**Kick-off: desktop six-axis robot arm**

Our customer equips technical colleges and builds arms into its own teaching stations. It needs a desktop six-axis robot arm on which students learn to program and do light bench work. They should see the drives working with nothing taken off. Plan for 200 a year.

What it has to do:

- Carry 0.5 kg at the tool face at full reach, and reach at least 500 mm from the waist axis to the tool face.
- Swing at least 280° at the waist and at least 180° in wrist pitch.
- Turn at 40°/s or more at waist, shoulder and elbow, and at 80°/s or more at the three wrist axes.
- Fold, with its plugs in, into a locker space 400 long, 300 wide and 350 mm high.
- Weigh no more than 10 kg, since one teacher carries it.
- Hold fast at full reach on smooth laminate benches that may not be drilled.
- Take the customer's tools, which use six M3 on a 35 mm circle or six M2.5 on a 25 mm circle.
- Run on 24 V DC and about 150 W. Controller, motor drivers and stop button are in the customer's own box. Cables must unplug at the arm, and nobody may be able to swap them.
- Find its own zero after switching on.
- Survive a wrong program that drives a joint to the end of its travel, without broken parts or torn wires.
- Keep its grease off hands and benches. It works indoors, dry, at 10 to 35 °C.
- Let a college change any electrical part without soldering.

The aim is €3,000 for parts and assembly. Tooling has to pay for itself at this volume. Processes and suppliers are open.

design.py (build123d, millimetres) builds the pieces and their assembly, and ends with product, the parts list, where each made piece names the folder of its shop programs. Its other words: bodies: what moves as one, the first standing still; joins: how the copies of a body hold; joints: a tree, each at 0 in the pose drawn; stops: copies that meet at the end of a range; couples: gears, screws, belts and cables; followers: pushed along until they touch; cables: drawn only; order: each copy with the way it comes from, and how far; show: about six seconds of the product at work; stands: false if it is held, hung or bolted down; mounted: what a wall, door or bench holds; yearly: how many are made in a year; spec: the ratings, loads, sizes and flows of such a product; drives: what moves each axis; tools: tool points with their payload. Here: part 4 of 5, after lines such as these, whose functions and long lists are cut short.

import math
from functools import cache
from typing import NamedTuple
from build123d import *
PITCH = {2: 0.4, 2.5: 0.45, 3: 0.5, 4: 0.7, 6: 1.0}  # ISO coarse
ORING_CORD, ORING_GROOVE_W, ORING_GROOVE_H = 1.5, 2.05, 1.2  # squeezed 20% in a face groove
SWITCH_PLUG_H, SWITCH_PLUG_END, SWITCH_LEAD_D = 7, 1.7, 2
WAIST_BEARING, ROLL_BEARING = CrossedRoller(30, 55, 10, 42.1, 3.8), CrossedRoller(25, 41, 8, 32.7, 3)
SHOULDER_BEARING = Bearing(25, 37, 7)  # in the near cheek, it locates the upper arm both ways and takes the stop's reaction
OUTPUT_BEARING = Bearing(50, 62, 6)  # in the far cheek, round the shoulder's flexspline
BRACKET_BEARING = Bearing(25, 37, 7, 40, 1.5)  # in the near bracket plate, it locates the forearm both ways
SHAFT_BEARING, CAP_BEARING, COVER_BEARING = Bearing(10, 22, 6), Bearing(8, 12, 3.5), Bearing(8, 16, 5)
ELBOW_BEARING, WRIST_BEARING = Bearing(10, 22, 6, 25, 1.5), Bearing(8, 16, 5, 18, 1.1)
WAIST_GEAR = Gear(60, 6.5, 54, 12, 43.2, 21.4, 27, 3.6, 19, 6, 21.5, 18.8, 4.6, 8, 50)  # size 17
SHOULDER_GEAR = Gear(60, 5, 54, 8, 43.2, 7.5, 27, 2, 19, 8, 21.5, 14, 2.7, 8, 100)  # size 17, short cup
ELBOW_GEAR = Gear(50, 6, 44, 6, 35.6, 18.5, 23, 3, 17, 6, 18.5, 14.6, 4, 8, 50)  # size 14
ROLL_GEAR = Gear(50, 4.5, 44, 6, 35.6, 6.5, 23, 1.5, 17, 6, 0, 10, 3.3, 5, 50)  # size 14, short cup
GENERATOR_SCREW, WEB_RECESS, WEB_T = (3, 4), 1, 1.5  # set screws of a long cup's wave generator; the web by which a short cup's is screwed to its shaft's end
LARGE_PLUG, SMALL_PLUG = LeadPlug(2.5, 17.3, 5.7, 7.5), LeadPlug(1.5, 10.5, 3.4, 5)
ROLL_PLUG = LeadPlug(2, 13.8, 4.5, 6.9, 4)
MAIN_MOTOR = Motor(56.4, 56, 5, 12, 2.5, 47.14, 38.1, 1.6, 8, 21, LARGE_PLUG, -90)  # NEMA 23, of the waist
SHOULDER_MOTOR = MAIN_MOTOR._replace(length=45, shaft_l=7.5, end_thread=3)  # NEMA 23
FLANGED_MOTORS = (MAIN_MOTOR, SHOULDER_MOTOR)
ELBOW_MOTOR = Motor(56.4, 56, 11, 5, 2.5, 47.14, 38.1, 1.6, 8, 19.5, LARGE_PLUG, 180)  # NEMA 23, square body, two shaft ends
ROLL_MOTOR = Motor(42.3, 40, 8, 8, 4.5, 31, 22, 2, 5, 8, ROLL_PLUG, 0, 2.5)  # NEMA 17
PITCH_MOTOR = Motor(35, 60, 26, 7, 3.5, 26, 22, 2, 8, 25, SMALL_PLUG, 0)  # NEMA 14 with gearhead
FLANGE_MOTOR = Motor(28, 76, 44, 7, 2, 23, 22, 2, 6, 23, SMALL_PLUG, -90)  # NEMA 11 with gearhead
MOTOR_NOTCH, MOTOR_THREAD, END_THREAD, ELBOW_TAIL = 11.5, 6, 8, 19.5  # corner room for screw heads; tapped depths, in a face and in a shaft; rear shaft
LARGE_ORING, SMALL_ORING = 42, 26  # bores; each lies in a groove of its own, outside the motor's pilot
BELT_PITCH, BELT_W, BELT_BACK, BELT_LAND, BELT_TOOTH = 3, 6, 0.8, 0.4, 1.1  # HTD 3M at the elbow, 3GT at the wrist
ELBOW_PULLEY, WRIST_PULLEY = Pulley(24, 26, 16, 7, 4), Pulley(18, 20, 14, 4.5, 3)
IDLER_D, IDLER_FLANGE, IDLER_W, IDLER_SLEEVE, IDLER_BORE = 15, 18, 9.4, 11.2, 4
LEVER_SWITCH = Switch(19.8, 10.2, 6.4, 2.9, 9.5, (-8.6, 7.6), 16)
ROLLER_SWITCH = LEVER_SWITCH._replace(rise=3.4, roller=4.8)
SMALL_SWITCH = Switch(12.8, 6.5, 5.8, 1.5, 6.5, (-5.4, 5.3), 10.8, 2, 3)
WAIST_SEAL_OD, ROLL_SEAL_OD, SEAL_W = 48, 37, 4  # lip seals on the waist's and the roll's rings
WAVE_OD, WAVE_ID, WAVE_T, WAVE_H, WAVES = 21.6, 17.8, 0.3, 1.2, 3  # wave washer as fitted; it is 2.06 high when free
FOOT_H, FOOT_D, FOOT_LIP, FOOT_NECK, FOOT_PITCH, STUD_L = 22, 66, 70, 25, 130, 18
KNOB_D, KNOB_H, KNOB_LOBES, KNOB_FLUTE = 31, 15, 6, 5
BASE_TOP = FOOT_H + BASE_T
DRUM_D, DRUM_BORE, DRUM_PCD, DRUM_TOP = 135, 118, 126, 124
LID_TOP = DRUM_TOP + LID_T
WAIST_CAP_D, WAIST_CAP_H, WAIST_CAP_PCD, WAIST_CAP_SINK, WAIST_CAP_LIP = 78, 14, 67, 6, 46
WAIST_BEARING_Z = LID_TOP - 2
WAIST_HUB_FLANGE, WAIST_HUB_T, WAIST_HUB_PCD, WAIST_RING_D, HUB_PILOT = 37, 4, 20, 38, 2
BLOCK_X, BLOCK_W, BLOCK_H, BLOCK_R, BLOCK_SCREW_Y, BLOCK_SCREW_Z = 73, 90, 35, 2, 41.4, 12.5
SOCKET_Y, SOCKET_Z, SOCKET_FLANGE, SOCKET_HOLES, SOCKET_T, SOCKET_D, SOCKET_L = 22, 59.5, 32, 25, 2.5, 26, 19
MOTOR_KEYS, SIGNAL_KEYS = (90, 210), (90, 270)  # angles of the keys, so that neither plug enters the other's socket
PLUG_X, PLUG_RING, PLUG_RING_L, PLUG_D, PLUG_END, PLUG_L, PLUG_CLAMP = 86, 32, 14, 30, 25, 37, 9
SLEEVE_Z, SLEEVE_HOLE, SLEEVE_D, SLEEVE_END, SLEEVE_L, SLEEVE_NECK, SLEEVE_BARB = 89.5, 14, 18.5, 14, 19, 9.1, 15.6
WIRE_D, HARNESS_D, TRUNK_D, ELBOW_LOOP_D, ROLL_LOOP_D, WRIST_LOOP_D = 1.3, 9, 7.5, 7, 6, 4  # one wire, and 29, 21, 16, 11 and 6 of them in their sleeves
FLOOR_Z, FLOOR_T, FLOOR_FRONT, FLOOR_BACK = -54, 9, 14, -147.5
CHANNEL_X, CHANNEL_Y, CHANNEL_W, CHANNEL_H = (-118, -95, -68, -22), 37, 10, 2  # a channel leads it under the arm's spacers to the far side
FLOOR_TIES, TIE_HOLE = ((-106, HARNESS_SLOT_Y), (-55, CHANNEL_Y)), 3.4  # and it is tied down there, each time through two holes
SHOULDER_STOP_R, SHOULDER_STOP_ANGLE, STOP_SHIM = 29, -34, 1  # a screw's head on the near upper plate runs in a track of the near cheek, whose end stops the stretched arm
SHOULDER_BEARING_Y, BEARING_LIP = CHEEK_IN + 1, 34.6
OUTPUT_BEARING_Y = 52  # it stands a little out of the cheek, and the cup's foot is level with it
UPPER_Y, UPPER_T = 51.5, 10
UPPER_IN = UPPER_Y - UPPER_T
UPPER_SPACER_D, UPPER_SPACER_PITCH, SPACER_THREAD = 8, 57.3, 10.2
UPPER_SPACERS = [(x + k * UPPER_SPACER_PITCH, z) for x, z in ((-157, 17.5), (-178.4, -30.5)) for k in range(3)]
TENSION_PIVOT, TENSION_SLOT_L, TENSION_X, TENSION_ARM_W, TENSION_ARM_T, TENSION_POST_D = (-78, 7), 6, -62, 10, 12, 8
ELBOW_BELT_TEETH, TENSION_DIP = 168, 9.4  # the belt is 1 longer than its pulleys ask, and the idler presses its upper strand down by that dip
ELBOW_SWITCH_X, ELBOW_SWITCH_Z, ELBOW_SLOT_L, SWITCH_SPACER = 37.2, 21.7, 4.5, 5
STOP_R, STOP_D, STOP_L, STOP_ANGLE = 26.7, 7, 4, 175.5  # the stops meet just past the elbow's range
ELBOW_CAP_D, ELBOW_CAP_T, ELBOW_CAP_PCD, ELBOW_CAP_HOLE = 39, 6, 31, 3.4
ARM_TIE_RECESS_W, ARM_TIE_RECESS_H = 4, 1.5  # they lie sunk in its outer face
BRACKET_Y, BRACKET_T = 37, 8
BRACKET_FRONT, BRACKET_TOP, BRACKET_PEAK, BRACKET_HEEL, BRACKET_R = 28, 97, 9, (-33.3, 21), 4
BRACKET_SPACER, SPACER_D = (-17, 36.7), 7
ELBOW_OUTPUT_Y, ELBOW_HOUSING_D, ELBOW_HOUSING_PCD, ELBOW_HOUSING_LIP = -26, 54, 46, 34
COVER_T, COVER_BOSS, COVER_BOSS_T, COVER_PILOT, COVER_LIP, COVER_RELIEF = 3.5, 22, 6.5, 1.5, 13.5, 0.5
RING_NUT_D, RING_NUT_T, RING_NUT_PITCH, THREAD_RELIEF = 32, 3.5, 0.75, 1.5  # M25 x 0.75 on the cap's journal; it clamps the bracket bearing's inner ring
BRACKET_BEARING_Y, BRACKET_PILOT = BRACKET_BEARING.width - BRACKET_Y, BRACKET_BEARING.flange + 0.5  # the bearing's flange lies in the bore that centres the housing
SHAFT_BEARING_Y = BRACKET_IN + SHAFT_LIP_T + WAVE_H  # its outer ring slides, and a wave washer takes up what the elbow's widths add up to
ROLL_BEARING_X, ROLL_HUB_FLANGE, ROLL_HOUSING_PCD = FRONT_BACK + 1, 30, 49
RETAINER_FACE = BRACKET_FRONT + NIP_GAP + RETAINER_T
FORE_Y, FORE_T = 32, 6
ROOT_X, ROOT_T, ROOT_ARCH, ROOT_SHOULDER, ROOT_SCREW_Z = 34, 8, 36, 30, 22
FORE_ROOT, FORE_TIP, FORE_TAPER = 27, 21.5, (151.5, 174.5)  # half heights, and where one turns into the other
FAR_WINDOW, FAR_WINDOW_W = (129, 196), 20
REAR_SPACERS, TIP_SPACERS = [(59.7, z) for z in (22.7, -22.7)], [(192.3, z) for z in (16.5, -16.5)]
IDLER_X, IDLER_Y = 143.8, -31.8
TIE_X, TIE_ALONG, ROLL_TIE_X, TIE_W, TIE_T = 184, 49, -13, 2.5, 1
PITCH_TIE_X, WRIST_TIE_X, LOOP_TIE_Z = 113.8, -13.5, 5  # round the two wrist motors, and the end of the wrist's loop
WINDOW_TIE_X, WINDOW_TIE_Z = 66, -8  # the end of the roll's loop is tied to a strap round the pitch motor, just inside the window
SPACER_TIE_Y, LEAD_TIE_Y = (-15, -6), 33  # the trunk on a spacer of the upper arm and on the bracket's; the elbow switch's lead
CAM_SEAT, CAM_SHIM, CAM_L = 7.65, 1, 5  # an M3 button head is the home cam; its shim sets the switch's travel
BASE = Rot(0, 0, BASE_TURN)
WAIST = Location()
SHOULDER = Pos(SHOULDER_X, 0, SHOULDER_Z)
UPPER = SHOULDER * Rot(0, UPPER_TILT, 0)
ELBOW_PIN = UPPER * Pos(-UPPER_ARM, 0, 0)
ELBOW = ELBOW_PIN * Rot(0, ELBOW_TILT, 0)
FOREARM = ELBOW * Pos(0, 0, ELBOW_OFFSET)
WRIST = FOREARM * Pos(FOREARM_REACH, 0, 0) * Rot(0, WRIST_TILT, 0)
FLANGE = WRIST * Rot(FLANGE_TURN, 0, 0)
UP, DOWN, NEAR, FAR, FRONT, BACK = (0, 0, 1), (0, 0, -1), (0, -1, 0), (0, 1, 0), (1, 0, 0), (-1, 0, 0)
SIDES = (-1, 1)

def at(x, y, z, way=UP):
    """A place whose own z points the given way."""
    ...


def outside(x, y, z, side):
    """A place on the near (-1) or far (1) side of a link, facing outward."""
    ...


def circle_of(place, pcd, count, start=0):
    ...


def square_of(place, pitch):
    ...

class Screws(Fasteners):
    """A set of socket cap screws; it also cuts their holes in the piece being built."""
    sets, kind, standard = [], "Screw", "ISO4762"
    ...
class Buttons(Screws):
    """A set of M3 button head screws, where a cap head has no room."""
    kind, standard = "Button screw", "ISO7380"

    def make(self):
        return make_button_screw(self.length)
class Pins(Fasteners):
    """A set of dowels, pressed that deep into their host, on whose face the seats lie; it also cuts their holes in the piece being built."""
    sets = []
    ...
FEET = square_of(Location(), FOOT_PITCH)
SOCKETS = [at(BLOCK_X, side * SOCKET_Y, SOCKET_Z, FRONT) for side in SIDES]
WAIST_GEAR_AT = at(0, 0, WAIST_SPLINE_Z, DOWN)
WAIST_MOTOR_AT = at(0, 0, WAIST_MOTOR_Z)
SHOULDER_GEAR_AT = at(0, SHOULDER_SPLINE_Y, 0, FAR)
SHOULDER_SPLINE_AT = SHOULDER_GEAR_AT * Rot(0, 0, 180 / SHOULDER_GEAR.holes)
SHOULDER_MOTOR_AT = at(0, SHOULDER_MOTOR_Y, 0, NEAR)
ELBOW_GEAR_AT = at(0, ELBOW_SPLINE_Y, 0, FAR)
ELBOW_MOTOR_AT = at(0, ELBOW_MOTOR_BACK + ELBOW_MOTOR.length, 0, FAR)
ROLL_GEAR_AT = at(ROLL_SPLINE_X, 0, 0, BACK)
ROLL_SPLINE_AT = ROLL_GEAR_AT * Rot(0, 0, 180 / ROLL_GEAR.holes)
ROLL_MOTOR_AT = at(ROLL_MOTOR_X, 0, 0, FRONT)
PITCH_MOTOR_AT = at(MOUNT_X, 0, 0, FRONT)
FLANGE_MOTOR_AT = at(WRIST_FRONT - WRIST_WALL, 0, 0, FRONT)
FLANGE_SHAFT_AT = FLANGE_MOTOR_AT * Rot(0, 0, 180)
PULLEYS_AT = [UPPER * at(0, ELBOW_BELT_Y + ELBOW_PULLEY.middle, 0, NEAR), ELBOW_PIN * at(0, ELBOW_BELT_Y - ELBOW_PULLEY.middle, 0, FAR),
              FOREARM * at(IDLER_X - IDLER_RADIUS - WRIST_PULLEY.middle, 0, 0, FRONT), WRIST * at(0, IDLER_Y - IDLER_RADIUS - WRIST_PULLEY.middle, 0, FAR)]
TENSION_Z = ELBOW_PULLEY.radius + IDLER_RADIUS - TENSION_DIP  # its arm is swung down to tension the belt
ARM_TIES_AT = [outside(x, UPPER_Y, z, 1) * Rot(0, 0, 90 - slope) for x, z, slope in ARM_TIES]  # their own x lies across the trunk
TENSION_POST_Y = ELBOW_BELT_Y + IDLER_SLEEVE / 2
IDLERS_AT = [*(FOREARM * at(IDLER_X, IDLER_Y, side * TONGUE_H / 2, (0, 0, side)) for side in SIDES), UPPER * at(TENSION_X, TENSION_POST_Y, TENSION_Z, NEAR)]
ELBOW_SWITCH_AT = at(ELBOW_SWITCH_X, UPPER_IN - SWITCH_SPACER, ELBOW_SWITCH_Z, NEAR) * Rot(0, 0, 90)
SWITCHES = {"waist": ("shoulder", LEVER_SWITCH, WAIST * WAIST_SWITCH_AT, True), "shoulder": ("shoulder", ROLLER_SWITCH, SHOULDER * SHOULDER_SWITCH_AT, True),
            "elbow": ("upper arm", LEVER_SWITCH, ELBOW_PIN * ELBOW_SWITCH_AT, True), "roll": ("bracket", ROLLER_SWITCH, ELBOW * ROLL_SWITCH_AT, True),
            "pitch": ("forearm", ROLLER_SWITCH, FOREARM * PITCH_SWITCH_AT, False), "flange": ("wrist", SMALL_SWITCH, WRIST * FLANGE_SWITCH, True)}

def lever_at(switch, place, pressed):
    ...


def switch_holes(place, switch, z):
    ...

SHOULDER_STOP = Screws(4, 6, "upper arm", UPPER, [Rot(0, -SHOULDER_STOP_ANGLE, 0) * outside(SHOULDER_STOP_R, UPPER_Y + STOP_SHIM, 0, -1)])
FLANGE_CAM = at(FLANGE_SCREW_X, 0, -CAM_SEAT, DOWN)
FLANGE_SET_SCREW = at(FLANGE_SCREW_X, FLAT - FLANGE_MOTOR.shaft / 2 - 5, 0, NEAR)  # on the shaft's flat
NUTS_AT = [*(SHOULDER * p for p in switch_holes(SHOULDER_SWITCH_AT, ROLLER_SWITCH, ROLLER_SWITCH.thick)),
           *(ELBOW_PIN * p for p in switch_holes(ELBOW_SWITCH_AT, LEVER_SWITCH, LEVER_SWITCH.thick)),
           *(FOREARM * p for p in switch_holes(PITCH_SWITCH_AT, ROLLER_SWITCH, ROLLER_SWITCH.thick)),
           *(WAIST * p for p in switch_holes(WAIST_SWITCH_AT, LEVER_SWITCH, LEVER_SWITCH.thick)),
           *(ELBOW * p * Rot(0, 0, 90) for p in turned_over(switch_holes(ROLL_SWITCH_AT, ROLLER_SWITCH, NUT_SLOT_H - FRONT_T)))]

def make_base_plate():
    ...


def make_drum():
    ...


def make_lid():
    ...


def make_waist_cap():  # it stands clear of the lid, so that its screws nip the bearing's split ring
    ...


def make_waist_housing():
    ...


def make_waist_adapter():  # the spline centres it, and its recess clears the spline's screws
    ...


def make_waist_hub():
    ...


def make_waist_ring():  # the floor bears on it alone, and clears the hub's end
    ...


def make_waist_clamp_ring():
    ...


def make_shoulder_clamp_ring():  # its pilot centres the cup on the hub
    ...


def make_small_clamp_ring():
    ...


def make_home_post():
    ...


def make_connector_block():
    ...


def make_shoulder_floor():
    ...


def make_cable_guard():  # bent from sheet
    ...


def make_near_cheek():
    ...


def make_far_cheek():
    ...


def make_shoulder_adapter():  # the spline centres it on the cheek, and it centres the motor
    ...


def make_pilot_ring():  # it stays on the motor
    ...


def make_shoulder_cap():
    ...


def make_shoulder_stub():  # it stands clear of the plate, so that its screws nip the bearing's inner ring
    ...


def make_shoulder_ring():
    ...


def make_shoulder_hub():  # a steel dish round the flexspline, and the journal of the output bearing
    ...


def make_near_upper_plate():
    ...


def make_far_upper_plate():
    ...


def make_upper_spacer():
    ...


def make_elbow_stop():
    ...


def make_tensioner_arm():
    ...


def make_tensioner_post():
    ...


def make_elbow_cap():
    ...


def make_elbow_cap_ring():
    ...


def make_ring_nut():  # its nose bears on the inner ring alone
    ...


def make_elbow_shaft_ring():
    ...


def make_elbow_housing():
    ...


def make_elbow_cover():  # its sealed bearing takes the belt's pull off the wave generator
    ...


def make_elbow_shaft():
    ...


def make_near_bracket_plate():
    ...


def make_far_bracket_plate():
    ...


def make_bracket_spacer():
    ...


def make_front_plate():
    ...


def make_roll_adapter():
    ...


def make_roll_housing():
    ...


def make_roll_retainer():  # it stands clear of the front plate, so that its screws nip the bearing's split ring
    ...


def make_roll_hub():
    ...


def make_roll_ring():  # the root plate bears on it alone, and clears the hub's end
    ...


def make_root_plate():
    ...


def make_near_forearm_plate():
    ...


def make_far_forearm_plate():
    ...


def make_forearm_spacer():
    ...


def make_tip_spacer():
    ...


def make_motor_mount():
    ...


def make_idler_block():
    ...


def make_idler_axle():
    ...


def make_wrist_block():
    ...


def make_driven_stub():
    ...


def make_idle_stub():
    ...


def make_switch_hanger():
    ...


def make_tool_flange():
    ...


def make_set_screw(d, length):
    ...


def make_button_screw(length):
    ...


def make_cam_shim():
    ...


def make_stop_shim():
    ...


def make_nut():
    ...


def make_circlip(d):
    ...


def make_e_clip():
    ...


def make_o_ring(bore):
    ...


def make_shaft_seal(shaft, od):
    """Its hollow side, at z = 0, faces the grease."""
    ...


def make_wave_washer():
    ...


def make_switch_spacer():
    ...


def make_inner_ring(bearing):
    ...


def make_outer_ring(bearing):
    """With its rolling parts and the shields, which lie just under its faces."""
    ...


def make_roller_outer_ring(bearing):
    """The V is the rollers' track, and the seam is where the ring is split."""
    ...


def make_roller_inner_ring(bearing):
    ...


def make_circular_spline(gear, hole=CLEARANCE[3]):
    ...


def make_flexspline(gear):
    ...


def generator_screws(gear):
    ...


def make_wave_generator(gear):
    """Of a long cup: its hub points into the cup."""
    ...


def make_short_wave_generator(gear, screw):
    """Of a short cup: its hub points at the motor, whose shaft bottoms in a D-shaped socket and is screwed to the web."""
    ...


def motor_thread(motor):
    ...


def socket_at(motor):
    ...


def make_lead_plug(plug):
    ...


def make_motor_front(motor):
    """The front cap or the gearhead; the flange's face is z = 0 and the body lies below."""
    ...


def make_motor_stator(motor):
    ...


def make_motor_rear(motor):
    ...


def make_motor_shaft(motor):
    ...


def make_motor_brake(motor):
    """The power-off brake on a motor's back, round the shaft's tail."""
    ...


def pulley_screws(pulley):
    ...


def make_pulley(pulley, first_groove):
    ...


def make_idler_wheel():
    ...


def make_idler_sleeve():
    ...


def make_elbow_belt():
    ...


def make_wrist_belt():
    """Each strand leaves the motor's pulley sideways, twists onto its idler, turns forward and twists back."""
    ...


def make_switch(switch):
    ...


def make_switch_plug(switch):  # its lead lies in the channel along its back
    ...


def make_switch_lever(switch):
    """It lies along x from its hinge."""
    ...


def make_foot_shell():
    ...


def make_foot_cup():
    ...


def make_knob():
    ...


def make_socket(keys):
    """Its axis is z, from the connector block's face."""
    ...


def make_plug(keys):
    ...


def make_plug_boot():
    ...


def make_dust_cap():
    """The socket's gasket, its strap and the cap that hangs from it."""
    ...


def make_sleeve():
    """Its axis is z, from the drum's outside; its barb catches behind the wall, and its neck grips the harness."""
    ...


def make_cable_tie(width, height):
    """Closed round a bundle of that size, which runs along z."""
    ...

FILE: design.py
# ================================================================ the robot
MOTORS = {"Waist": (MAIN_MOTOR, "base", BASE * WAIST_MOTOR_AT), "Shoulder": (SHOULDER_MOTOR, "shoulder", SHOULDER * SHOULDER_MOTOR_AT), "Elbow": (ELBOW_MOTOR, "upper arm", UPPER * ELBOW_MOTOR_AT),
          "Roll": (ROLL_MOTOR, "bracket", FOREARM * ROLL_MOTOR_AT), "Pitch": (PITCH_MOTOR, "forearm", FOREARM * PITCH_MOTOR_AT), "Flange": (FLANGE_MOTOR, "wrist", WRIST * FLANGE_MOTOR_AT)}
LEADS_AT = {name: place * socket_at(size) for name, (size, _, place) in MOTORS.items()}
GEARS = {"Waist": (WAIST_GEAR, BASE * WAIST_GEAR_AT), "Shoulder": (SHOULDER_GEAR, SHOULDER * SHOULDER_GEAR_AT), "Elbow": (ELBOW_GEAR, ELBOW_PIN * ELBOW_GEAR_AT), "Roll": (ROLL_GEAR, FOREARM * ROLL_GEAR_AT)}
CUPS_AT = [WAIST * WAIST_GEAR_AT, UPPER * SHOULDER_GEAR_AT, ELBOW_PIN * ELBOW_GEAR_AT, FOREARM * ROLL_GEAR_AT]
CLAMPS_AT = [place * Pos(0, 0, gear.boss_t - gear.cup) for place, (gear, _) in zip(CUPS_AT, GEARS.values())]
BEARINGS = {"Waist": (WAIST_BEARING, [at(0, 0, WAIST_BEARING_Z)]), "Shoulder": (SHOULDER_BEARING, [SHOULDER * outside(0, SHOULDER_BEARING_Y, 0, -1)]),
            "Output": (OUTPUT_BEARING, [SHOULDER * outside(0, OUTPUT_BEARING_Y, 0, 1)]), "Elbow": (ELBOW_BEARING, [ELBOW_PIN * at(0, UPPER_Y - ELBOW_BEARING.width, 0, FAR)]),
            "Cap": (CAP_BEARING, [ELBOW_PIN * at(0, -UPPER_Y - ELBOW_CAP_T, 0, FAR)]), "Bracket": (BRACKET_BEARING, [ELBOW * at(0, BRACKET_BEARING_Y, 0, NEAR)]),
            "Cover": (COVER_BEARING, [ELBOW * ELBOW_GEAR_AT * Pos(0, 0, ELBOW_GEAR.width + COVER_BOSS_T - COVER_BEARING.width)]),
            "Shaft": (SHAFT_BEARING, [ELBOW * at(0, SHAFT_BEARING_Y, 0, FAR)]), "Roll": (ROLL_BEARING, [FOREARM * at(ROLL_BEARING_X, 0, 0, FRONT)]),
            "Wrist": (WRIST_BEARING, [WRIST * at(0, side * FORE_Y, 0, (0, -side, 0)) for side in SIDES])}
FOREARM_TIE, BRACKET_TIE = (FORE_T + 6.2, FORE_TIP - FAR_WINDOW_W / 2 + 6), (BRACKET_T + 0.2, 19)
BRACKET_SLOPE = math.degrees(math.atan2(BRACKET_TOP - BRACKET_HEEL[1], BRACKET_PEAK - BRACKET_HEEL[0]))
TIES_AT = [FOREARM * at(TIE_X, FORE_Y + 0.05 - FOREARM_TIE[0] / 2, -FAR_WINDOW_W / 2 - FOREARM_TIE[1] / 2 + 0.05, FRONT),
           ELBOW * Pos(BRACKET_HEEL[0], BRACKET_Y - BRACKET_T / 2, BRACKET_HEEL[1]) * Rot(0, -BRACKET_SLOPE, 0) * at(TIE_ALONG, 0, 0.05 - BRACKET_TIE[1] / 2, FRONT) * Rot(0, 0, 180)]
FLOOR_TIE, ARM_TIE = (HARNESS_D, FLOOR_T - CHANNEL_H + HARNESS_D + 0.2), (TRUNK_D, UPPER_T - ARM_TIE_RECESS_H + TRUNK_D + 0.2)
SPACER_TIE, LEAD_TIE = ((14, UPPER_SPACER_D + d + 0.2) for d in (ELBOW_LOOP_D, SWITCH_LEAD_D))
PITCH_TIE, WRIST_TIE = (PITCH_MOTOR.side + 6.2, PITCH_MOTOR.side + 8), (FLANGE_MOTOR.side + TIE_T + 0.2, FLANGE_MOTOR.side + 0.1)
ROLL_TIE, STRAP_TIE = (ROLL_MOTOR.side + 0.1, ROLL_MOTOR.side + WIRE_D + 0.2), (PITCH_MOTOR.side + TIE_T + 0.2, PITCH_MOTOR.side + 2)
WINDOW_TIE, LOOP_TIE = ((d + TIE_T + 0.2, d + 0.2) for d in (ROLL_LOOP_D, WRIST_LOOP_D))
LAST_SPACER, MIDDLE_SPACER = UPPER_SPACERS[3:5]  # lower ones; the last is nearest the elbow
BRACKET_SPACER_WAY = math.degrees(math.atan2(BRACKET_SPACER[1], BRACKET_SPACER[0]))


def on_middle_spacer(y, tie):
    return UPPER * Pos(MIDDLE_SPACER[0], y, MIDDLE_SPACER[1] + (tie[1] - UPPER_SPACER_D - 0.1) / 2) * Rot(0, 0, 45) * at(0, 0, 0, FRONT) * Rot(0, 0, 180)


FLOOR_TIES_AT = [SHOULDER * at(x, y, FLOOR_Z - 0.05 + FLOOR_TIE[1] / 2, FRONT) * Rot(0, 0, 180) for x, y in FLOOR_TIES]
TIES_AT += [FOREARM * at(PITCH_TIE_X, (PITCH_TIE[0] - PITCH_MOTOR.side) / 2 - 0.05, (PITCH_MOTOR.side - PITCH_TIE[1]) / 2 + 0.05, FRONT) * Rot(0, 0, 180),
            WRIST * at(WRIST_TIE_X, (WRIST_TIE[0] - FLANGE_MOTOR.side) / 2 - 0.05, 0, FRONT),
            FOREARM * at(ROLL_TIE_X, (ROLL_TIE[1] - ROLL_MOTOR.side) / 2 - 0.05, 0, FRONT) * Rot(0, 0, 90),
            on_middle_spacer(LEAD_TIE_Y, LEAD_TIE),
            WRIST * at(WRIST_TIE_X, FLANGE_MOTOR.side / 2 + TIE_T + 0.1 + LOOP_TIE[0] / 2, LOOP_TIE_Z) * Rot(0, 0, -90),
            FOREARM * at(WINDOW_TIE_X, (STRAP_TIE[0] - PITCH_MOTOR.side) / 2 - 0.05, (PITCH_MOTOR.side - STRAP_TIE[1]) / 2 + 0.05, FRONT),
            FOREARM * at(WINDOW_TIE_X, PITCH_MOTOR.side / 2 + TIE_T + 0.1 + WINDOW_TIE[0] / 2, WINDOW_TIE_Z) * Rot(0, 0, 90)]
# The trunk crosses over a lower spacer of the upper arm, and between the bracket's spacer and the gear's housing; each tie lies at a slant round both.
SPACER_TIES_AT = [on_middle_spacer(SPACER_TIE_Y[0], SPACER_TIE),
                  ELBOW * Pos(BRACKET_SPACER[0], SPACER_TIE_Y[1], BRACKET_SPACER[1]) * Rot(0, 90 - BRACKET_SPACER_WAY, 0) * Pos(0, 0, (SPACER_D + 0.1 - SPACER_TIE[1]) / 2) * Rot(0, 0, 55)
                  * at(0, 0, 0, FRONT) * Rot(0, 0, 180)]


def motor(name, make):
    return MOTORS[name][2] * make(MOTORS[name][0])


def gear(name, make, *more):
    return GEARS[name][1] * make(GEARS[name][0], *more)


def generator_set_screws(*names):
    return copies(make_set_screw(*GENERATOR_SCREW), [GEARS[name][1] * screw for name in names for screw in generator_screws(GEARS[name][0])])


def rings(name, make):
    return copies(make(BEARINGS[name][0]), BEARINGS[name][1])


def lead_plugs(kind):
    return copies(make_lead_plug(kind), [place for name, place in LEADS_AT.items() if MOTORS[name][0].plug is kind])


def switch_cases(kind):
    return copies(make_switch(kind), [place for _, switch, place, _ in SWITCHES.values() if switch is kind])


def switch_plugs(*kinds):
    return copies(make_switch_plug(kinds[0]), [place for _, switch, place, _ in SWITCHES.values() if switch in kinds])


def switch_levers(kind):
    return copies(make_switch_lever(kind), [lever_at(*mounted) for _, *mounted in SWITCHES.values() if mounted[0] is kind])


def copies(piece, places):
    return [place * piece for place in places]


if __name__ == "__main__":
    assembly = Compound(children=[
        BASE * make_base_plate(),  # Base plate-1
        BASE * make_drum(),  # Drum-1
        BASE * make_lid(),  # Lid-1
        BASE * make_waist_cap(),  # Waist cap-1
        BASE * make_waist_housing(),  # Waist housing-1
        BASE * make_waist_adapter(),  # Waist adapter-1
        BASE * make_home_post(),  # Home post-1
        BASE * make_connector_block(),  # Connector block-1
        WAIST * make_waist_hub(),  # Waist hub-1
        Pos(0, 0, WAIST_BEARING_Z + WAIST_BEARING.width) * make_waist_ring(),  # Waist ring-1
        CLAMPS_AT[0] * make_waist_clamp_ring(),  # Waist clamp ring-1
        CLAMPS_AT[1] * make_shoulder_clamp_ring(),  # Shoulder clamp ring-1
        *copies(make_small_clamp_ring(), CLAMPS_AT[2:]),  # Small clamp ring
        SHOULDER * make_shoulder_floor(),  # Shoulder floor-1
        SHOULDER * make_cable_guard(),  # Cable guard-1
        SHOULDER * make_near_cheek(),  # Near cheek-1
        SHOULDER * make_far_cheek(),  # Far cheek-1
        SHOULDER * make_shoulder_cap(),  # Shoulder cap-1
        SHOULDER * make_shoulder_adapter(),  # Shoulder adapter-1
        SHOULDER * SHOULDER_MOTOR_AT * make_pilot_ring(),  # Pilot ring-1
        UPPER * make_shoulder_stub(),  # Shoulder stub-1
        UPPER * outside(0, UPPER_Y, 0, -1) * make_shoulder_ring(),  # Shoulder ring-1
        UPPER * make_shoulder_hub(),  # Shoulder hub-1
        UPPER * make_near_upper_plate(),  # Near upper plate-1
        UPPER * make_far_upper_plate(),  # Far upper plate-1
        *copies(make_upper_spacer(), [UPPER * at(x, 0, z, FAR) for x, z in UPPER_SPACERS]),  # Upper spacer
        *copies(make_elbow_stop(), [ELBOW_PIN * at(STOP_R, side * UPPER_IN, 0, (0, -side, 0)) for side in SIDES]),  # Elbow stop
        UPPER * make_tensioner_arm(),  # Tensioner arm-1
        UPPER * at(TENSION_X, TENSION_POST_Y, TENSION_Z, FAR) * make_tensioner_post(),  # Tensioner post-1
        ELBOW_PIN * make_elbow_cap(),  # Elbow cap-1
        ELBOW_PIN * outside(0, BRACKET_Y, 0, -1) * make_elbow_cap_ring(),  # Elbow cap ring-1
        ELBOW_PIN * at(0, BRACKET_BEARING_Y, 0, FAR) * make_ring_nut(),  # Ring nut-1
        ELBOW_PIN * make_elbow_shaft(),  # Elbow shaft-1
        ELBOW_PIN * outside(0, SHAFT_BEARING_Y + SHAFT_BEARING.width, 0, 1) * make_elbow_shaft_ring(),  # Elbow shaft ring-1
        ELBOW * make_elbow_housing(),  # Elbow housing-1
        ELBOW * make_elbow_cover(),  # Elbow cover-1
        ELBOW * make_near_bracket_plate(),  # Near bracket plate-1
        ELBOW * make_far_bracket_plate(),  # Far bracket plate-1
        ELBOW * at(BRACKET_SPACER[0], 0, BRACKET_SPACER[1], FAR) * make_bracket_spacer(),  # Bracket spacer-1
        ELBOW * make_front_plate(),  # Front plate-1
        FOREARM * make_roll_adapter(),  # Roll adapter-1
        FOREARM * make_roll_housing(),  # Roll housing-1
        FOREARM * make_roll_retainer(),  # Roll retainer-1
        FOREARM * make_roll_hub(),  # Roll hub-1
        FOREARM * at(ROOT_X, 0, 0, BACK) * make_roll_ring(),  # Roll ring-1
        FOREARM * make_root_plate(),  # Root plate-1
        FOREARM * make_near_forearm_plate(),  # Near forearm plate-1
        FOREARM * make_far_forearm_plate(),  # Far forearm plate-1
        *copies(make_forearm_spacer(), [FOREARM * at(x, 0, z, FAR) for x, z in REAR_SPACERS]),  # Forearm spacer
        *copies(make_tip_spacer(), [FOREARM * at(x, 0, z, FAR) for x, z in TIP_SPACERS]),  # Tip spacer
        FOREARM * make_motor_mount(),  # Motor mount-1
        FOREARM * make_idler_block(),  # Idler block-1
        FOREARM * Pos(IDLER_X, IDLER_Y, 0) * make_idler_axle(),  # Idler axle-1
        WRIST * make_wrist_block(),  # Wrist block-1
        WRIST * make_driven_stub(),  # Driven stub-1
        WRIST * make_idle_stub(),  # Idle stub-1
        WRIST * make_switch_hanger(),  # Switch hanger-1
        FLANGE * make_tool_flange(),  # Tool flange-1
        motor("Waist", make_motor_front),  # Main motor front-1
        motor("Waist", make_motor_stator),  # Main motor stator-1
        motor("Waist", make_motor_rear),  # Main motor rear-1
        motor("Waist", make_motor_shaft),  # Main motor shaft-1
        motor("Shoulder", make_motor_front),  # Shoulder motor front-1
        motor("Shoulder", make_motor_stator),  # Shoulder motor stator-1
        motor("Shoulder", make_motor_rear),  # Shoulder motor rear-1
        motor("Shoulder", make_motor_shaft),  # Shoulder motor shaft-1
        motor("Shoulder", make_motor_brake),  # Shoulder motor brake-1
        motor("Elbow", make_motor_front),  # Elbow motor front-1
        motor("Elbow", make_motor_stator),  # Elbow motor stator-1
        motor("Elbow", make_motor_rear),  # Elbow motor rear-1
        motor("Elbow", make_motor_shaft),  # Elbow motor shaft-1
        motor("Roll", make_motor_front),  # Roll motor front-1
        motor("Roll", make_motor_stator),  # Roll motor stator-1
        motor("Roll", make_motor_rear),  # Roll motor rear-1
        motor("Roll", make_motor_shaft),  # Roll motor shaft-1
        motor("Pitch", make_motor_front),  # Pitch motor front-1
        motor("Pitch", make_motor_stator),  # Pitch motor stator-1
        motor("Pitch", make_motor_rear),  # Pitch motor rear-1
        motor("Pitch", make_motor_shaft),  # Pitch motor shaft-1
        motor("Flange", make_motor_front),  # Flange motor front-1
        motor("Flange", make_motor_stator),  # Flange motor stator-1
        motor("Flange", make_motor_rear),  # Flange motor rear-1
        FLANGE * FLANGE_SHAFT_AT * make_motor_shaft(FLANGE_MOTOR),  # Flange motor shaft-1
        *lead_plugs(LARGE_PLUG),  # Large motor plug
        *lead_plugs(ROLL_PLUG),  # Roll motor plug
        *lead_plugs(SMALL_PLUG),  # Small motor plug
        gear("Waist", make_circular_spline),  # Waist circular spline-1
        CUPS_AT[0] * make_flexspline(WAIST_GEAR),  # Waist flexspline-1
        gear("Waist", make_wave_generator),  # Waist wave generator-1
        SHOULDER * SHOULDER_SPLINE_AT * make_circular_spline(SHOULDER_GEAR, 3),  # Shoulder circular spline-1
        CUPS_AT[1] * make_flexspline(SHOULDER_GEAR),  # Shoulder flexspline-1
        gear("Shoulder", make_short_wave_generator, SHOULDER_MOTOR.end_thread),  # Shoulder wave generator-1
        ELBOW * ELBOW_GEAR_AT * make_circular_spline(ELBOW_GEAR),  # Elbow circular spline-1
        CUPS_AT[2] * make_flexspline(ELBOW_GEAR),  # Elbow flexspline-1
        gear("Elbow", make_wave_generator),  # Elbow wave generator-1
        FOREARM * ROLL_SPLINE_AT * make_circular_spline(ROLL_GEAR),  # Roll circular spline-1
        CUPS_AT[3] * make_flexspline(ROLL_GEAR),  # Roll flexspline-1
        gear("Roll", make_short_wave_generator, ROLL_MOTOR.end_thread),  # Roll wave generator-1
        *rings("Waist", make_roller_outer_ring),  # Waist bearing outer
        *rings("Waist", make_roller_inner_ring),  # Waist bearing inner
        *rings("Shoulder", make_outer_ring),  # Shoulder bearing outer
        *rings("Shoulder", make_inner_ring),  # Shoulder bearing inner
        *rings("Output", make_outer_ring),  # Output bearing outer
        *rings("Output", make_inner_ring),  # Output bearing inner
        *rings("Elbow", make_outer_ring),  # Elbow bearing outer
        *rings("Elbow", make_inner_ring),  # Elbow bearing inner
        *rings("Cap", make_outer_ring),  # Cap bearing outer
        *rings("Cap", make_inner_ring),  # Cap bearing inner
        *rings("Bracket", make_outer_ring),  # Bracket bearing outer
        *rings("Bracket", make_inner_ring),  # Bracket bearing inner
        *rings("Cover", make_outer_ring),  # Cover bearing outer
        *rings("Cover", make_inner_ring),  # Cover bearing inner
        *rings("Shaft", make_outer_ring),  # Shaft bearing outer
        *rings("Shaft", make_inner_ring),  # Shaft bearing inner
        *rings("Roll", make_roller_outer_ring),  # Roll bearing outer
        *rings("Roll", make_roller_inner_ring),  # Roll bearing inner
        *rings("Wrist", make_outer_ring),  # Wrist bearing outer
        *rings("Wrist", make_inner_ring),  # Wrist bearing inner
        *copies(make_pulley(ELBOW_PULLEY, 180 / ELBOW_PULLEY.teeth), PULLEYS_AT[:2]),  # Elbow pulley
        *copies(make_pulley(WRIST_PULLEY, 0), PULLEYS_AT[2:]),  # Wrist pulley
        *copies(make_idler_wheel(), IDLERS_AT),  # Idler wheel
        *copies(make_idler_sleeve(), IDLERS_AT),  # Idler sleeve
        UPPER * make_elbow_belt(),  # Elbow belt-1
        FOREARM * make_wrist_belt(),  # Wrist belt-1
        *switch_cases(LEVER_SWITCH),  # Lever switch
        *switch_levers(LEVER_SWITCH),  # Lever switch blade
        *switch_cases(ROLLER_SWITCH),  # Roller switch
        *switch_levers(ROLLER_SWITCH),  # Roller switch blade
        *switch_cases(SMALL_SWITCH),  # Small switch
        *switch_levers(SMALL_SWITCH),  # Small switch blade
        *switch_plugs(LEVER_SWITCH, ROLLER_SWITCH),  # Switch plug
        *switch_plugs(SMALL_SWITCH),  # Small switch plug
        *copies(make_switch_spacer(), [ELBOW_PIN * p for p in switch_holes(ELBOW_SWITCH_AT, LEVER_SWITCH, -SWITCH_SPACER)]),  # Switch spacer
        *copies(make_foot_shell(), [BASE * p for p in FEET]),  # Foot shell
        *copies(make_foot_cup(), [BASE * p for p in FEET]),  # Foot cup
        *copies(make_knob(), [BASE * p * Pos(0, 0, BASE_TOP) for p in FEET]),  # Knob
        *copies(make_dust_cap(), [BASE * p for p in SOCKETS]),  # Dust cap
        BASE * SOCKETS[0] * make_socket(MOTOR_KEYS),  # Socket-1
        BASE * SOCKETS[0] * make_plug(MOTOR_KEYS),  # Plug-1
        BASE * SOCKETS[0] * make_plug_boot(),  # Plug boot-1
        BASE * SOCKETS[1] * make_socket(SIGNAL_KEYS),  # Signal socket-1
        BASE * SOCKETS[1] * make_plug(SIGNAL_KEYS),  # Signal plug-1
        BASE * SOCKETS[1] * make_plug_boot(),  # Signal plug boot-1
        BASE * at(DRUM_D / 2, 0, SLEEVE_Z, FRONT) * make_sleeve(),  # Harness sleeve-1
        TIES_AT[0] * make_cable_tie(*FOREARM_TIE),  # Forearm tie-1
        TIES_AT[1] * make_cable_tie(*BRACKET_TIE),  # Bracket tie-1
        TIES_AT[2] * make_cable_tie(*PITCH_TIE),  # Pitch motor tie-1
        TIES_AT[3] * make_cable_tie(*WRIST_TIE),  # Wrist tie-1
        TIES_AT[4] * make_cable_tie(*ROLL_TIE),  # Roll motor tie-1
        TIES_AT[5] * make_cable_tie(*LEAD_TIE),  # Lead tie-1
        TIES_AT[6] * make_cable_tie(*LOOP_TIE),  # Loop tie-1
        TIES_AT[7] * make_cable_tie(*STRAP_TIE),  # Strap tie-1
        TIES_AT[8] * make_cable_tie(*WINDOW_TIE),  # Window tie-1
        *copies(make_cable_tie(*FLOOR_TIE), FLOOR_TIES_AT),  # Floor tie

        *copies(make_cable_tie(*ARM_TIE), [UPPER * p * Pos(0, 0, 0.05 - ARM_TIE_RECESS_H - ARM_TIE[1] / 2) * Rot(90, 0, 0) for p in ARM_TIES_AT]),  # Arm tie
        *copies(make_cable_tie(*SPACER_TIE), SPACER_TIES_AT),  # Spacer tie
        *copies(make_o_ring(LARGE_ORING), [MOTORS[name][2] * Pos(0, 0, ORING_GROOVE_H / 2) for name in ("Waist", "Shoulder")]),  # Large O-ring
        MOTORS["Roll"][2] * Pos(0, 0, ORING_GROOVE_H / 2) * make_o_ring(SMALL_ORING),  # Small O-ring-1
        Pos(0, 0, LID_TOP + WAIST_CAP_H - SEAL_W) * make_shaft_seal(WAIST_RING_D, WAIST_SEAL_OD),  # Waist seal-1
        FOREARM * at(RETAINER_FACE - SEAL_W, 0, 0, FRONT) * make_shaft_seal(ROLL_HUB_FLANGE, ROLL_SEAL_OD),  # Roll seal-1
        ELBOW * outside(0, SHAFT_BEARING_Y - WAVE_H, 0, 1) * make_wave_washer(),  # Wave washer-1
        ELBOW_PIN * outside(0, UPPER_Y, 0, 1) * Rot(0, 0, 90) * make_circlip(SHAFT_BEARING.bore),  # Elbow circlip-1
        *copies(make_circlip(WRIST_BEARING.bore), [WRIST * outside(0, FORE_Y, 0, side) for side in SIDES]),  # Wrist circlip
        *copies(make_e_clip(), [p * Pos(0, 0, IDLER_SLEEVE) for p in IDLERS_AT[:2]]),  # E-clip
        *copies(make_nut(), NUTS_AT),  # Nut M2
        *generator_set_screws("Waist", "Elbow"),  # Set screw M3x4
        *copies(make_set_screw(4, 4), [p * s for p in PULLEYS_AT[:2] for s in pulley_screws(ELBOW_PULLEY)]),  # Set screw M4x4
        *copies(make_set_screw(3, 3), [p * s for p in PULLEYS_AT[2:] for s in pulley_screws(WRIST_PULLEY)]),  # Set screw M3x3
        FLANGE * FLANGE_SET_SCREW * make_set_screw(4, 5),  # Set screw M4x5-1
        FLANGE * FLANGE_CAM * make_cam_shim(),  # Cam shim-1
        FLANGE * FLANGE_CAM * Pos(0, 0, CAM_SHIM) * make_button_screw(CAM_L),  # Cam screw-1
        UPPER * SHOULDER_STOP.places(lift=-STOP_SHIM)[0] * make_stop_shim(),  # Stop shim-1
        *Pins.copies(3, 6),  # Dowel 3x6
        *Pins.copies(3, 8),  # Dowel 3x8
        *Pins.copies(3, 10),  # Dowel 3x10
        *Pins.copies(4, 12),  # Dowel 4x12
        *Pins.copies(6, 12),  # Dowel 6x12
        *Buttons.copies(3, 6),  # Button screw M3x6
        *Buttons.copies(3, 10),  # Button screw M3x10
        *Screws.copies(2, 10),  # Screw M2x10
        *Screws.copies(2, 12),  # Screw M2x12
        *Screws.copies(2, 16),  # Screw M2x16
        *Screws.copies(2, 20),  # Screw M2x20
        *Screws.copies(2.5, 8),  # Screw M2.5x8
        *Screws.copies(2.5, 10),  # Screw M2.5x10
        *Screws.copies(2.5, 12),  # Screw M2.5x12
        *Screws.copies(2.5, 14),  # Screw M2.5x14
        *Screws.copies(2.5, 16),  # Screw M2.5x16
        *Screws.copies(2.5, 25),  # Screw M2.5x25
        *Screws.copies(3, 6),  # Screw M3x6
        *Screws.copies(3, 8),  # Screw M3x8
        *Screws.copies(3, 10),  # Screw M3x10
        *Screws.copies(3, 12),  # Screw M3x12
        *Screws.copies(3, 14),  # Screw M3x14
        *Screws.copies(3, 16),  # Screw M3x16
        *Screws.copies(4, 6),  # Screw M4x6
        *Screws.copies(4, 8),  # Screw M4x8
        *Screws.copies(4, 10),  # Screw M4x10
        *Screws.copies(4, 12),  # Screw M4x12
        *Screws.copies(4, 14),  # Screw M4x14
        *Screws.copies(4, 16),  # Screw M4x16
        *Screws.copies(4, 25),  # Screw M4x25
        *Screws.copies(4, 40),  # Screw M4x40
    ])


# ---------------------------------------------------------------- what is made and what is bought
ALUMINIUM = {"material": "aluminium 6061-T6", "finish": "#d6d5d2 matt anodised aluminium"}
STEEL = {"material": "stainless steel 303", "finish": "bright steel"}
MADE = {
    **dict.fromkeys(["Base plate", "Drum", "Lid", "Waist cap", "Waist housing", "Waist adapter", "Waist hub", "Home post", "Connector block", "Shoulder floor", "Near cheek", "Far cheek", "Shoulder cap",
                     "Shoulder adapter", "Near upper plate", "Far upper plate", "Upper spacer", "Tensioner arm", "Tensioner post", "Elbow cap", "Elbow housing", "Elbow cover", "Near bracket plate",
                     "Far bracket plate", "Bracket spacer", "Front plate", "Roll adapter", "Roll housing", "Roll retainer", "Root plate", "Near forearm plate", "Far forearm plate",
                     "Forearm spacer", "Tip spacer", "Motor mount", "Idler block", "Wrist block", "Switch hanger", "Tool flange"], ALUMINIUM),
    **dict.fromkeys(["Waist ring", "Shoulder stub", "Shoulder ring", "Shoulder hub", "Shoulder clamp ring", "Elbow stop", "Elbow cap ring", "Elbow shaft", "Elbow shaft ring", "Roll hub", "Roll ring",
                     "Driven stub", "Idle stub"], STEEL),
    "Idler axle": {"material": "stainless steel 420", "finish": "ground steel"},
    **dict.fromkeys(["Waist clamp ring", "Small clamp ring"], {"material": "stainless steel 304", "finish": "bright steel"}),
    "Pilot ring": ALUMINIUM,
    "Ring nut": STEEL,
    "Cable guard": {"material": "aluminium 5052-H32", "finish": "#202022 matt anodised aluminium"},
}


def point(place, x=0, y=0, z=0):
    return [round(v, 3) for v in (place * Pos(x, y, z)).position]


def way(place, direction=UP):
    return [round(v, 5) for v in (place * Pos(direction)).position - place.position]


def threads(places, d, depth, male=False, pitch=None):
    return [{"male": male, "d": d, "pitch": pitch or PITCH[d], "from": point(p), "to": point(p, z=-depth)} for p in places]


MADE_THREADS = {"Elbow cap": threads([at(0, ELBOW_OUTPUT_Y, 0, FAR)], BRACKET_BEARING.bore, ELBOW_OUTPUT_Y - BRACKET_BEARING_Y, True, RING_NUT_PITCH),
                "Ring nut": threads([at(0, 0, RING_NUT_T)], BRACKET_BEARING.bore, RING_NUT_T, False, RING_NUT_PITCH)}


def bought(name, material, finish, grams=None, **more):
    return {"bought": name, "material": material, "finish": finish, **({"grams": grams} if grams else {}), **more}


def motor_pieces(name, size, sold_as, grams, front="aluminium", stator="black paint", rear="aluminium"):
    tapped = {"front": [] if size in (*FLANGED_MOTORS, ELBOW_MOTOR) else threads(square_of(Location(), size.holes), motor_thread(size), MOTOR_THREAD),
              "rear": threads(square_of(at(0, 0, -size.length, DOWN), size.holes), 3, size.rear) if size is ELBOW_MOTOR else [],
              "shaft": threads([at(0, 0, size.shaft_l)], size.end_thread, END_THREAD) if size.end_thread else []}
    parts = zip(("front", "stator", "rear", "shaft"), ("die-cast aluminium", "laminated steel", "die-cast aluminium", "stainless steel 303"), (front, stator, rear, "ground steel"), grams)
    return {f"{name} motor {part}": bought(sold_as, material, finish, g, **({"threads": tapped[part]} if tapped.get(part) else {})) for part, material, finish, g in parts}


def gear_pieces(name, sold_as, grams):
    size = GEARS[name][0]
    tapped = {"threads": threads(circle_of(at(0, 0, size.width), size.pcd, size.holes), 3, size.width)} if size is SHOULDER_GEAR else {}
    hub = {"threads": threads(generator_screws(size), *GENERATOR_SCREW)} if size in (WAIST_GEAR, ELBOW_GEAR) else {}
    return {f"{name} circular spline": bought(sold_as, "alloy steel", "bright steel", grams[0], **tapped), f"{name} flexspline": bought(sold_as, "alloy steel", "bright steel", grams[1]),
            f"{name} wave generator": bought(sold_as, "bearing steel", "bright steel", grams[2], **hub)}


def connector_pieces(socket, plug, insert):
    sold_as = f"circular cable plug, shell 24, {insert}, with clamp and boot"
    return {socket: bought(f"circular panel socket, square flange, shell 24, {insert}", "zinc", "chrome", 35, threads=threads([at(0, 0, SOCKET_L)], SOCKET_D, 8, True, 1.5)),
            plug: bought(sold_as, "zinc", "chrome", 70, threads=threads([at(0, 0, SOCKET_L)], SOCKET_D, SOCKET_L - PLUG_X + BLOCK_X, False, 1.5)),
            f"{plug} boot": bought(sold_as, "rubber", "black rubber", 5)}


BEARING_NAMES = {"Waist": "crossed roller bearing 30 x 55 x 10, split outer ring, 8.36 kN", "Shoulder": "ball bearing 6805-2RS, 25 x 37 x 7", "Output": "ball bearing 6710-2RS, 50 x 62 x 6",
                 "Elbow": "flanged ball bearing F6900ZZ, 10 x 22 x 6", "Cap": "ball bearing MR128-2RS, 8 x 12 x 3.5", "Bracket": "flanged ball bearing F6805-2RS, 25 x 37 x 7",
                 "Cover": "ball bearing 688-2RS, 8 x 16 x 5", "Shaft": "BEARING 6900",
                 "Roll": "crossed roller bearing 25 x 41 x 8, split outer ring, 3.83 kN", "Wrist": "flanged ball bearing F688ZZ, 8 x 16 x 5"}
SWITCH_NAMES = {"Lever switch": ("microswitch 20 x 10 with plain lever and short tags, 5 A", 1.6), "Roller switch": ("microswitch 20 x 10 with roller lever and short tags, 5 A", 1.6),
                "Small switch": ("microswitch 13 x 6 with roller lever and short tags, 3 A", 0.7)}
SHOULDER_MOTOR_NAME = "stepper motor, 57 frame, 45 long, D shaft 8 x 7.5 with its end tapped M3, 0.9 N m, 2 A, with power-off brake 24 V, 0.5 N m, on the same plug"
FOOT_NAME, IDLER_NAME = "suction foot 66 with M6 stud", "smooth idler pulley 15 x 7.4 with ball bearings, bore 4"
BOUGHT = {
    **motor_pieces("Main", MAIN_MOTOR, "stepper motor, 57 frame, 56 long, D shaft 8 x 21, 1.2 N m, 2.8 A", (40, 560, 65, 30), stator="#3a3a3e paint"),
    **motor_pieces("Shoulder", SHOULDER_MOTOR, SHOULDER_MOTOR_NAME, (40, 410, 65, 30), stator="#3a3a3e paint"),
    "Shoulder motor brake": bought(SHOULDER_MOTOR_NAME, "alloy steel", "black paint", 220),
    **motor_pieces("Elbow", ELBOW_MOTOR, "stepper motor, square 57 frame, 56 long, two shaft ends 8 x 19.5, rear cap tapped, 1.2 N m, 2.8 A", (70, 570, 35, 40), stator="#8b8474 paint"),
    **motor_pieces("Roll", ROLL_MOTOR, "stepper motor, 42 frame, 40 long, D shaft 5 x 8 with its end tapped M2.5, 0.42 N m, 1.5 A", (30, 210, 30, 10)),
    **motor_pieces("Pitch", PITCH_MOTOR, "stepper motor, 35 frame, 0.18 N m, 1 A, with planetary gearbox 27 to 1, 3 N m", (120, 140, 20, 20), front="black paint", rear="black paint"),
    **motor_pieces("Flange", FLANGE_MOTOR, "stepper motor, 28 frame, 0.06 N m, 0.67 A, with planetary gearbox 27 to 1, 2 N m", (115, 90, 15, 15), rear="black paint"),
    "Large motor plug": bought("keyed crimp plug, 6 ways, 2.5 pitch, 3 A", "PA66", "white plastic", 0.6),
    "Roll motor plug": bought("keyed crimp plug, 6 ways, 2 pitch, 2 A", "PA66", "white plastic", 0.4),
    "Small motor plug": bought("keyed crimp plug, 6 ways, 1.5 pitch, 1 A", "PA66", "black plastic", 0.2),
    "Switch plug": bought("keyed push-on plug for a 20 mm microswitch, 3 crimp contacts, 3 A", "PA66", "black plastic", 0.6),
    "Small switch plug": bought("keyed push-on plug for a 13 mm microswitch, 3 crimp contacts, 1 A", "PA66", "black plastic", 0.3),
    **gear_pieces("Waist", "strain wave reducer, cup set size 17, 50 to 1, 16 N m, hub inside", (75, 30, 45)),
    **gear_pieces("Shoulder", "strain wave reducer, short cup set size 17, 100 to 1, 16 N m, D socket 8", (50, 15, 35)),
    **gear_pieces("Elbow", "strain wave reducer, cup set size 14, 50 to 1, 5.4 N m, hub inside, bore 8", (45, 18, 27)),
    **gear_pieces("Roll", "strain wave reducer, short cup set size 14, 50 to 1, 3.7 N m, D socket 5", (30, 10, 20)),
    **{f"{name} bearing {ring}": bought(sold_as, "bearing steel", "ground steel") for name, sold_as in BEARING_NAMES.items() for ring in ("outer", "inner")},
    **{f"{name} pulley": bought(f"timing pulley {form}, {p.teeth} teeth, 6 mm belt, bore 8", "aluminium 6061", "aluminium", threads=threads(pulley_screws(p), p.screw, p.screw))
       for name, form, p in (("Elbow", "HTD 3M", ELBOW_PULLEY), ("Wrist", "3GT", WRIST_PULLEY))},
    "Idler wheel": bought(IDLER_NAME, "aluminium 6061", "bright steel", 5),
    "Idler sleeve": bought(IDLER_NAME, "bearing steel", "bright steel", 2),
    "Elbow belt": bought(f"timing belt HTD 3M, 6 wide, endless, {ELBOW_BELT_TEETH * BELT_PITCH} long, {ELBOW_BELT_TEETH} teeth", "rubber", "black rubber", 7, flexible=True),
    "Wrist belt": bought("timing belt 3GT, polyurethane with aramid cords, 6 wide, endless, 345 long, 115 teeth", "TPU", "#a9a9a0 plastic", 5, flexible=True),
    **{name: bought(sold_as, "PBT", "black plastic", grams) for name, (sold_as, grams) in SWITCH_NAMES.items()},
    **{f"{name} blade": bought(sold_as, "stainless spring steel 301", "stainless steel", 0.2) for name, (sold_as, _) in SWITCH_NAMES.items()},
    "Switch spacer": bought("round spacer M2 x 5, plain, outside 4", "aluminium 6061", "aluminium"),
    "Foot shell": bought(FOOT_NAME, "ABS", "white plastic", 22, threads=threads([at(0, 0, FOOT_H + STUD_L)], 6, STUD_L, male=True)),
    "Foot cup": bought(FOOT_NAME, "TPU", "#d9d2bc plastic", 14),
    "Knob": bought("lobed knob 31, M6 threaded bush", "ABS", "white plastic", 10, threads=threads([at(0, 0, 0, DOWN)], 6, KNOB_H - 3)),
    **connector_pieces("Socket", "Plug", "26 crimp contacts, 5 A, keys 120 degrees apart"),
    **connector_pieces("Signal socket", "Signal plug", "12 crimp contacts, 5 A, keys opposite"),
    "Dust cap": bought("dust cap with strap and gasket for a shell 24 socket", "rubber", "black rubber", 8),
    "Harness sleeve": bought("rubber cable sleeve for a 14 hole, cable 9", "rubber", "#12a07c plastic", 3),
    **{f"{name} tie": bought(f"cable tie 2.5 x {length}, nylon, 80 N", "PA6", f"{colour} plastic", 0.003 * length, flexible=True)
       for name, length, colour in (("Forearm", 100, "white"), ("Bracket", 100, "white"), ("Floor", 100, "black"), ("Spacer", 100, "black"), ("Lead", 100, "black"), ("Loop", 100, "black"),
                                    ("Arm", 100, "black"), ("Window", 100, "black"), ("Strap", 200, "black"), ("Roll motor", 200, "black"), ("Pitch motor", 200, "black"), ("Wrist", 160, "black"))},
    "Large O-ring": {"bought": f"ORING {LARGE_ORING}x{ORING_CORD}"},
    "Small O-ring": {"bought": f"ORING {SMALL_ORING}x{ORING_CORD}"},
    **{f"{name} seal": bought(f"rotary shaft seal {shaft} x {od} x {SEAL_W}, nbr", "rubber NBR", "black rubber", grams)
       for name, shaft, od, grams in (("Waist", WAIST_RING_D, WAIST_SEAL_OD, 4), ("Roll", ROLL_HUB_FLANGE, ROLL_SEAL_OD, 2))},
    "Wave washer": bought("wave spring washer for bearing 608, 21.6 x 17.8 x 0.3, 30 N", "spring steel", "blackened steel", 0.3, flexible=True),
    "Elbow circlip": bought("shaft circlip DIN 471 10 x 1, groove 9.6 x 1.1", "spring steel", "blackened steel", 0.43, flexible=True),
    "Wrist circlip": bought("shaft circlip DIN 471 8 x 0.8, groove 7.6 x 0.9", "spring steel", "blackened steel", 0.24, flexible=True),
    "E-clip": {"bought": "DIN6799 3.2"},
    "Nut M2": {"bought": "ISO4032 M2"},
    **{f"Set screw {size}": {"bought": f"ISO4026 {size}", "finish": "blackened steel"} for size in ("M3x3", "M3x4", "M4x4", "M4x5")},
    "Cam screw": {"bought": f"ISO7380 M3x{CAM_L}", "finish": "blackened steel"},
    "Cam shim": bought("shim washer DIN 988 3 x 6 x 1", "spring steel", "bright steel"),
    "Stop shim": bought("shim washer DIN 988 4 x 8 x 1", "spring steel", "bright steel"),
    **{s.piece: {"bought": f"{s.standard} M{s.d}x{s.length}", "finish": "blackened steel"} for s in Screws.sets},
    **{s.piece: {"bought": f"ISO2338 {s.d}x{s.length}"} for s in Pins.sets},
}


def named(*pieces):
    """Copies by name: a bare name is that piece's first copy, (name, 2, 3) those copies."""
    return [copy for p in pieces for copy in ([f"{p}-1"] if isinstance(p, str) else [f"{p[0]}-{k}" for k in p[1:]])]


def motor_case(name):
    return [f"{name} motor {part}" for part in ("front", "stator", "rear")]


BODIES = {
    "base": [],
    "waist rotor": named("Main motor shaft", "Waist wave generator", ("Set screw M3x4", 1, 2)),
    "shoulder": named("Waist hub", "Waist ring", "Waist bearing inner", "Waist flexspline", "Waist clamp ring", "Shoulder floor", "Near cheek", "Far cheek", "Shoulder cap", "Shoulder bearing outer",
                      "Output bearing outer", "Shoulder adapter", *motor_case("Shoulder"), "Shoulder motor brake", "Pilot ring", "Shoulder circular spline", ("Large O-ring", 2), "Lever switch", "Roller switch", ("Nut M2", 1, 2, 7, 8),
                      "Cable guard", ("Floor tie", 1, 2)),
    "shoulder rotor": named("Shoulder motor shaft", "Shoulder wave generator"),
    "upper arm": named("Near upper plate", "Far upper plate", ("Upper spacer", *range(1, 7)), "Shoulder stub", "Shoulder ring", "Shoulder bearing inner", "Shoulder hub", "Output bearing inner",
                       "Shoulder flexspline", "Shoulder clamp ring", *motor_case("Elbow"), "Elbow belt", "Tensioner arm", "Tensioner post", ("Idler sleeve", 3), ("Elbow stop", 1, 2), "Elbow cap",
                       "Elbow cap ring", "Bracket bearing inner", "Cap bearing outer", "Elbow bearing outer", "Elbow flexspline", "Small clamp ring", ("Lever switch", 2), ("Switch spacer", 1, 2), ("Nut M2", 3, 4),
                       "Ring nut", "Stop shim", ("Arm tie", 1, 2), "Spacer tie", "Lead tie"),
    "elbow rotor": named("Elbow motor shaft", "Elbow pulley", ("Set screw M4x4", 1, 2)),
    "elbow input": named("Elbow shaft", ("Elbow pulley", 2), ("Set screw M4x4", 3, 4), "Elbow wave generator", ("Set screw M3x4", 3, 4), "Elbow shaft ring", "Shaft bearing inner", "Elbow bearing inner",
                         "Cap bearing inner", "Cover bearing inner", "Elbow circlip"),
    "tensioner": named(("Idler wheel", 3)),
    "bracket": named("Near bracket plate", "Far bracket plate", "Bracket spacer", "Front plate", "Elbow housing", "Elbow cover", "Cover bearing outer", "Elbow circular spline", "Bracket bearing outer",
                     "Shaft bearing outer", "Wave washer", "Roll adapter", "Roll housing", "Roll retainer", "Roll seal", "Roll bearing outer", "Roll circular spline", *motor_case("Roll"), "Small O-ring",
                     ("Roller switch", 2), ("Nut M2", 9, 10), ("Spacer tie", 2), "Bracket tie", "Roll motor tie"),
    "roll rotor": named("Roll motor shaft", "Roll wave generator"),
    "forearm": named("Roll hub", "Roll ring", "Roll bearing inner", "Roll flexspline", ("Small clamp ring", 2), "Root plate", "Near forearm plate", "Far forearm plate", ("Forearm spacer", 1, 2),
                     ("Tip spacer", 1, 2), "Motor mount", *motor_case("Pitch"), "Idler block", "Idler axle", ("Idler sleeve", 1, 2), ("E-clip", 1, 2), "Wrist belt", ("Wrist bearing outer", 1, 2),
                     ("Roller switch", 3), ("Nut M2", 5, 6), "Forearm tie", "Pitch motor tie", "Strap tie", "Window tie"),
    "pitch drive": named("Pitch motor shaft", "Wrist pulley", ("Set screw M3x3", 1, 2)),
    "lower idler": named("Idler wheel"),
    "upper idler": named(("Idler wheel", 2)),
    "wrist": named("Wrist block", "Driven stub", "Idle stub", ("Wrist bearing inner", 1, 2), ("Wrist circlip", 1, 2), ("Wrist pulley", 2), ("Set screw M3x3", 3, 4), *motor_case("Flange"),
                   "Switch hanger", "Small switch", "Wrist tie", "Loop tie"),
    "flange": named("Tool flange", "Flange motor shaft", "Set screw M4x5", "Cam shim", "Cam screw"),
}
for fasteners in (*Screws.sets, *Pins.sets):
    BODIES[fasteners.body] += fasteners.names
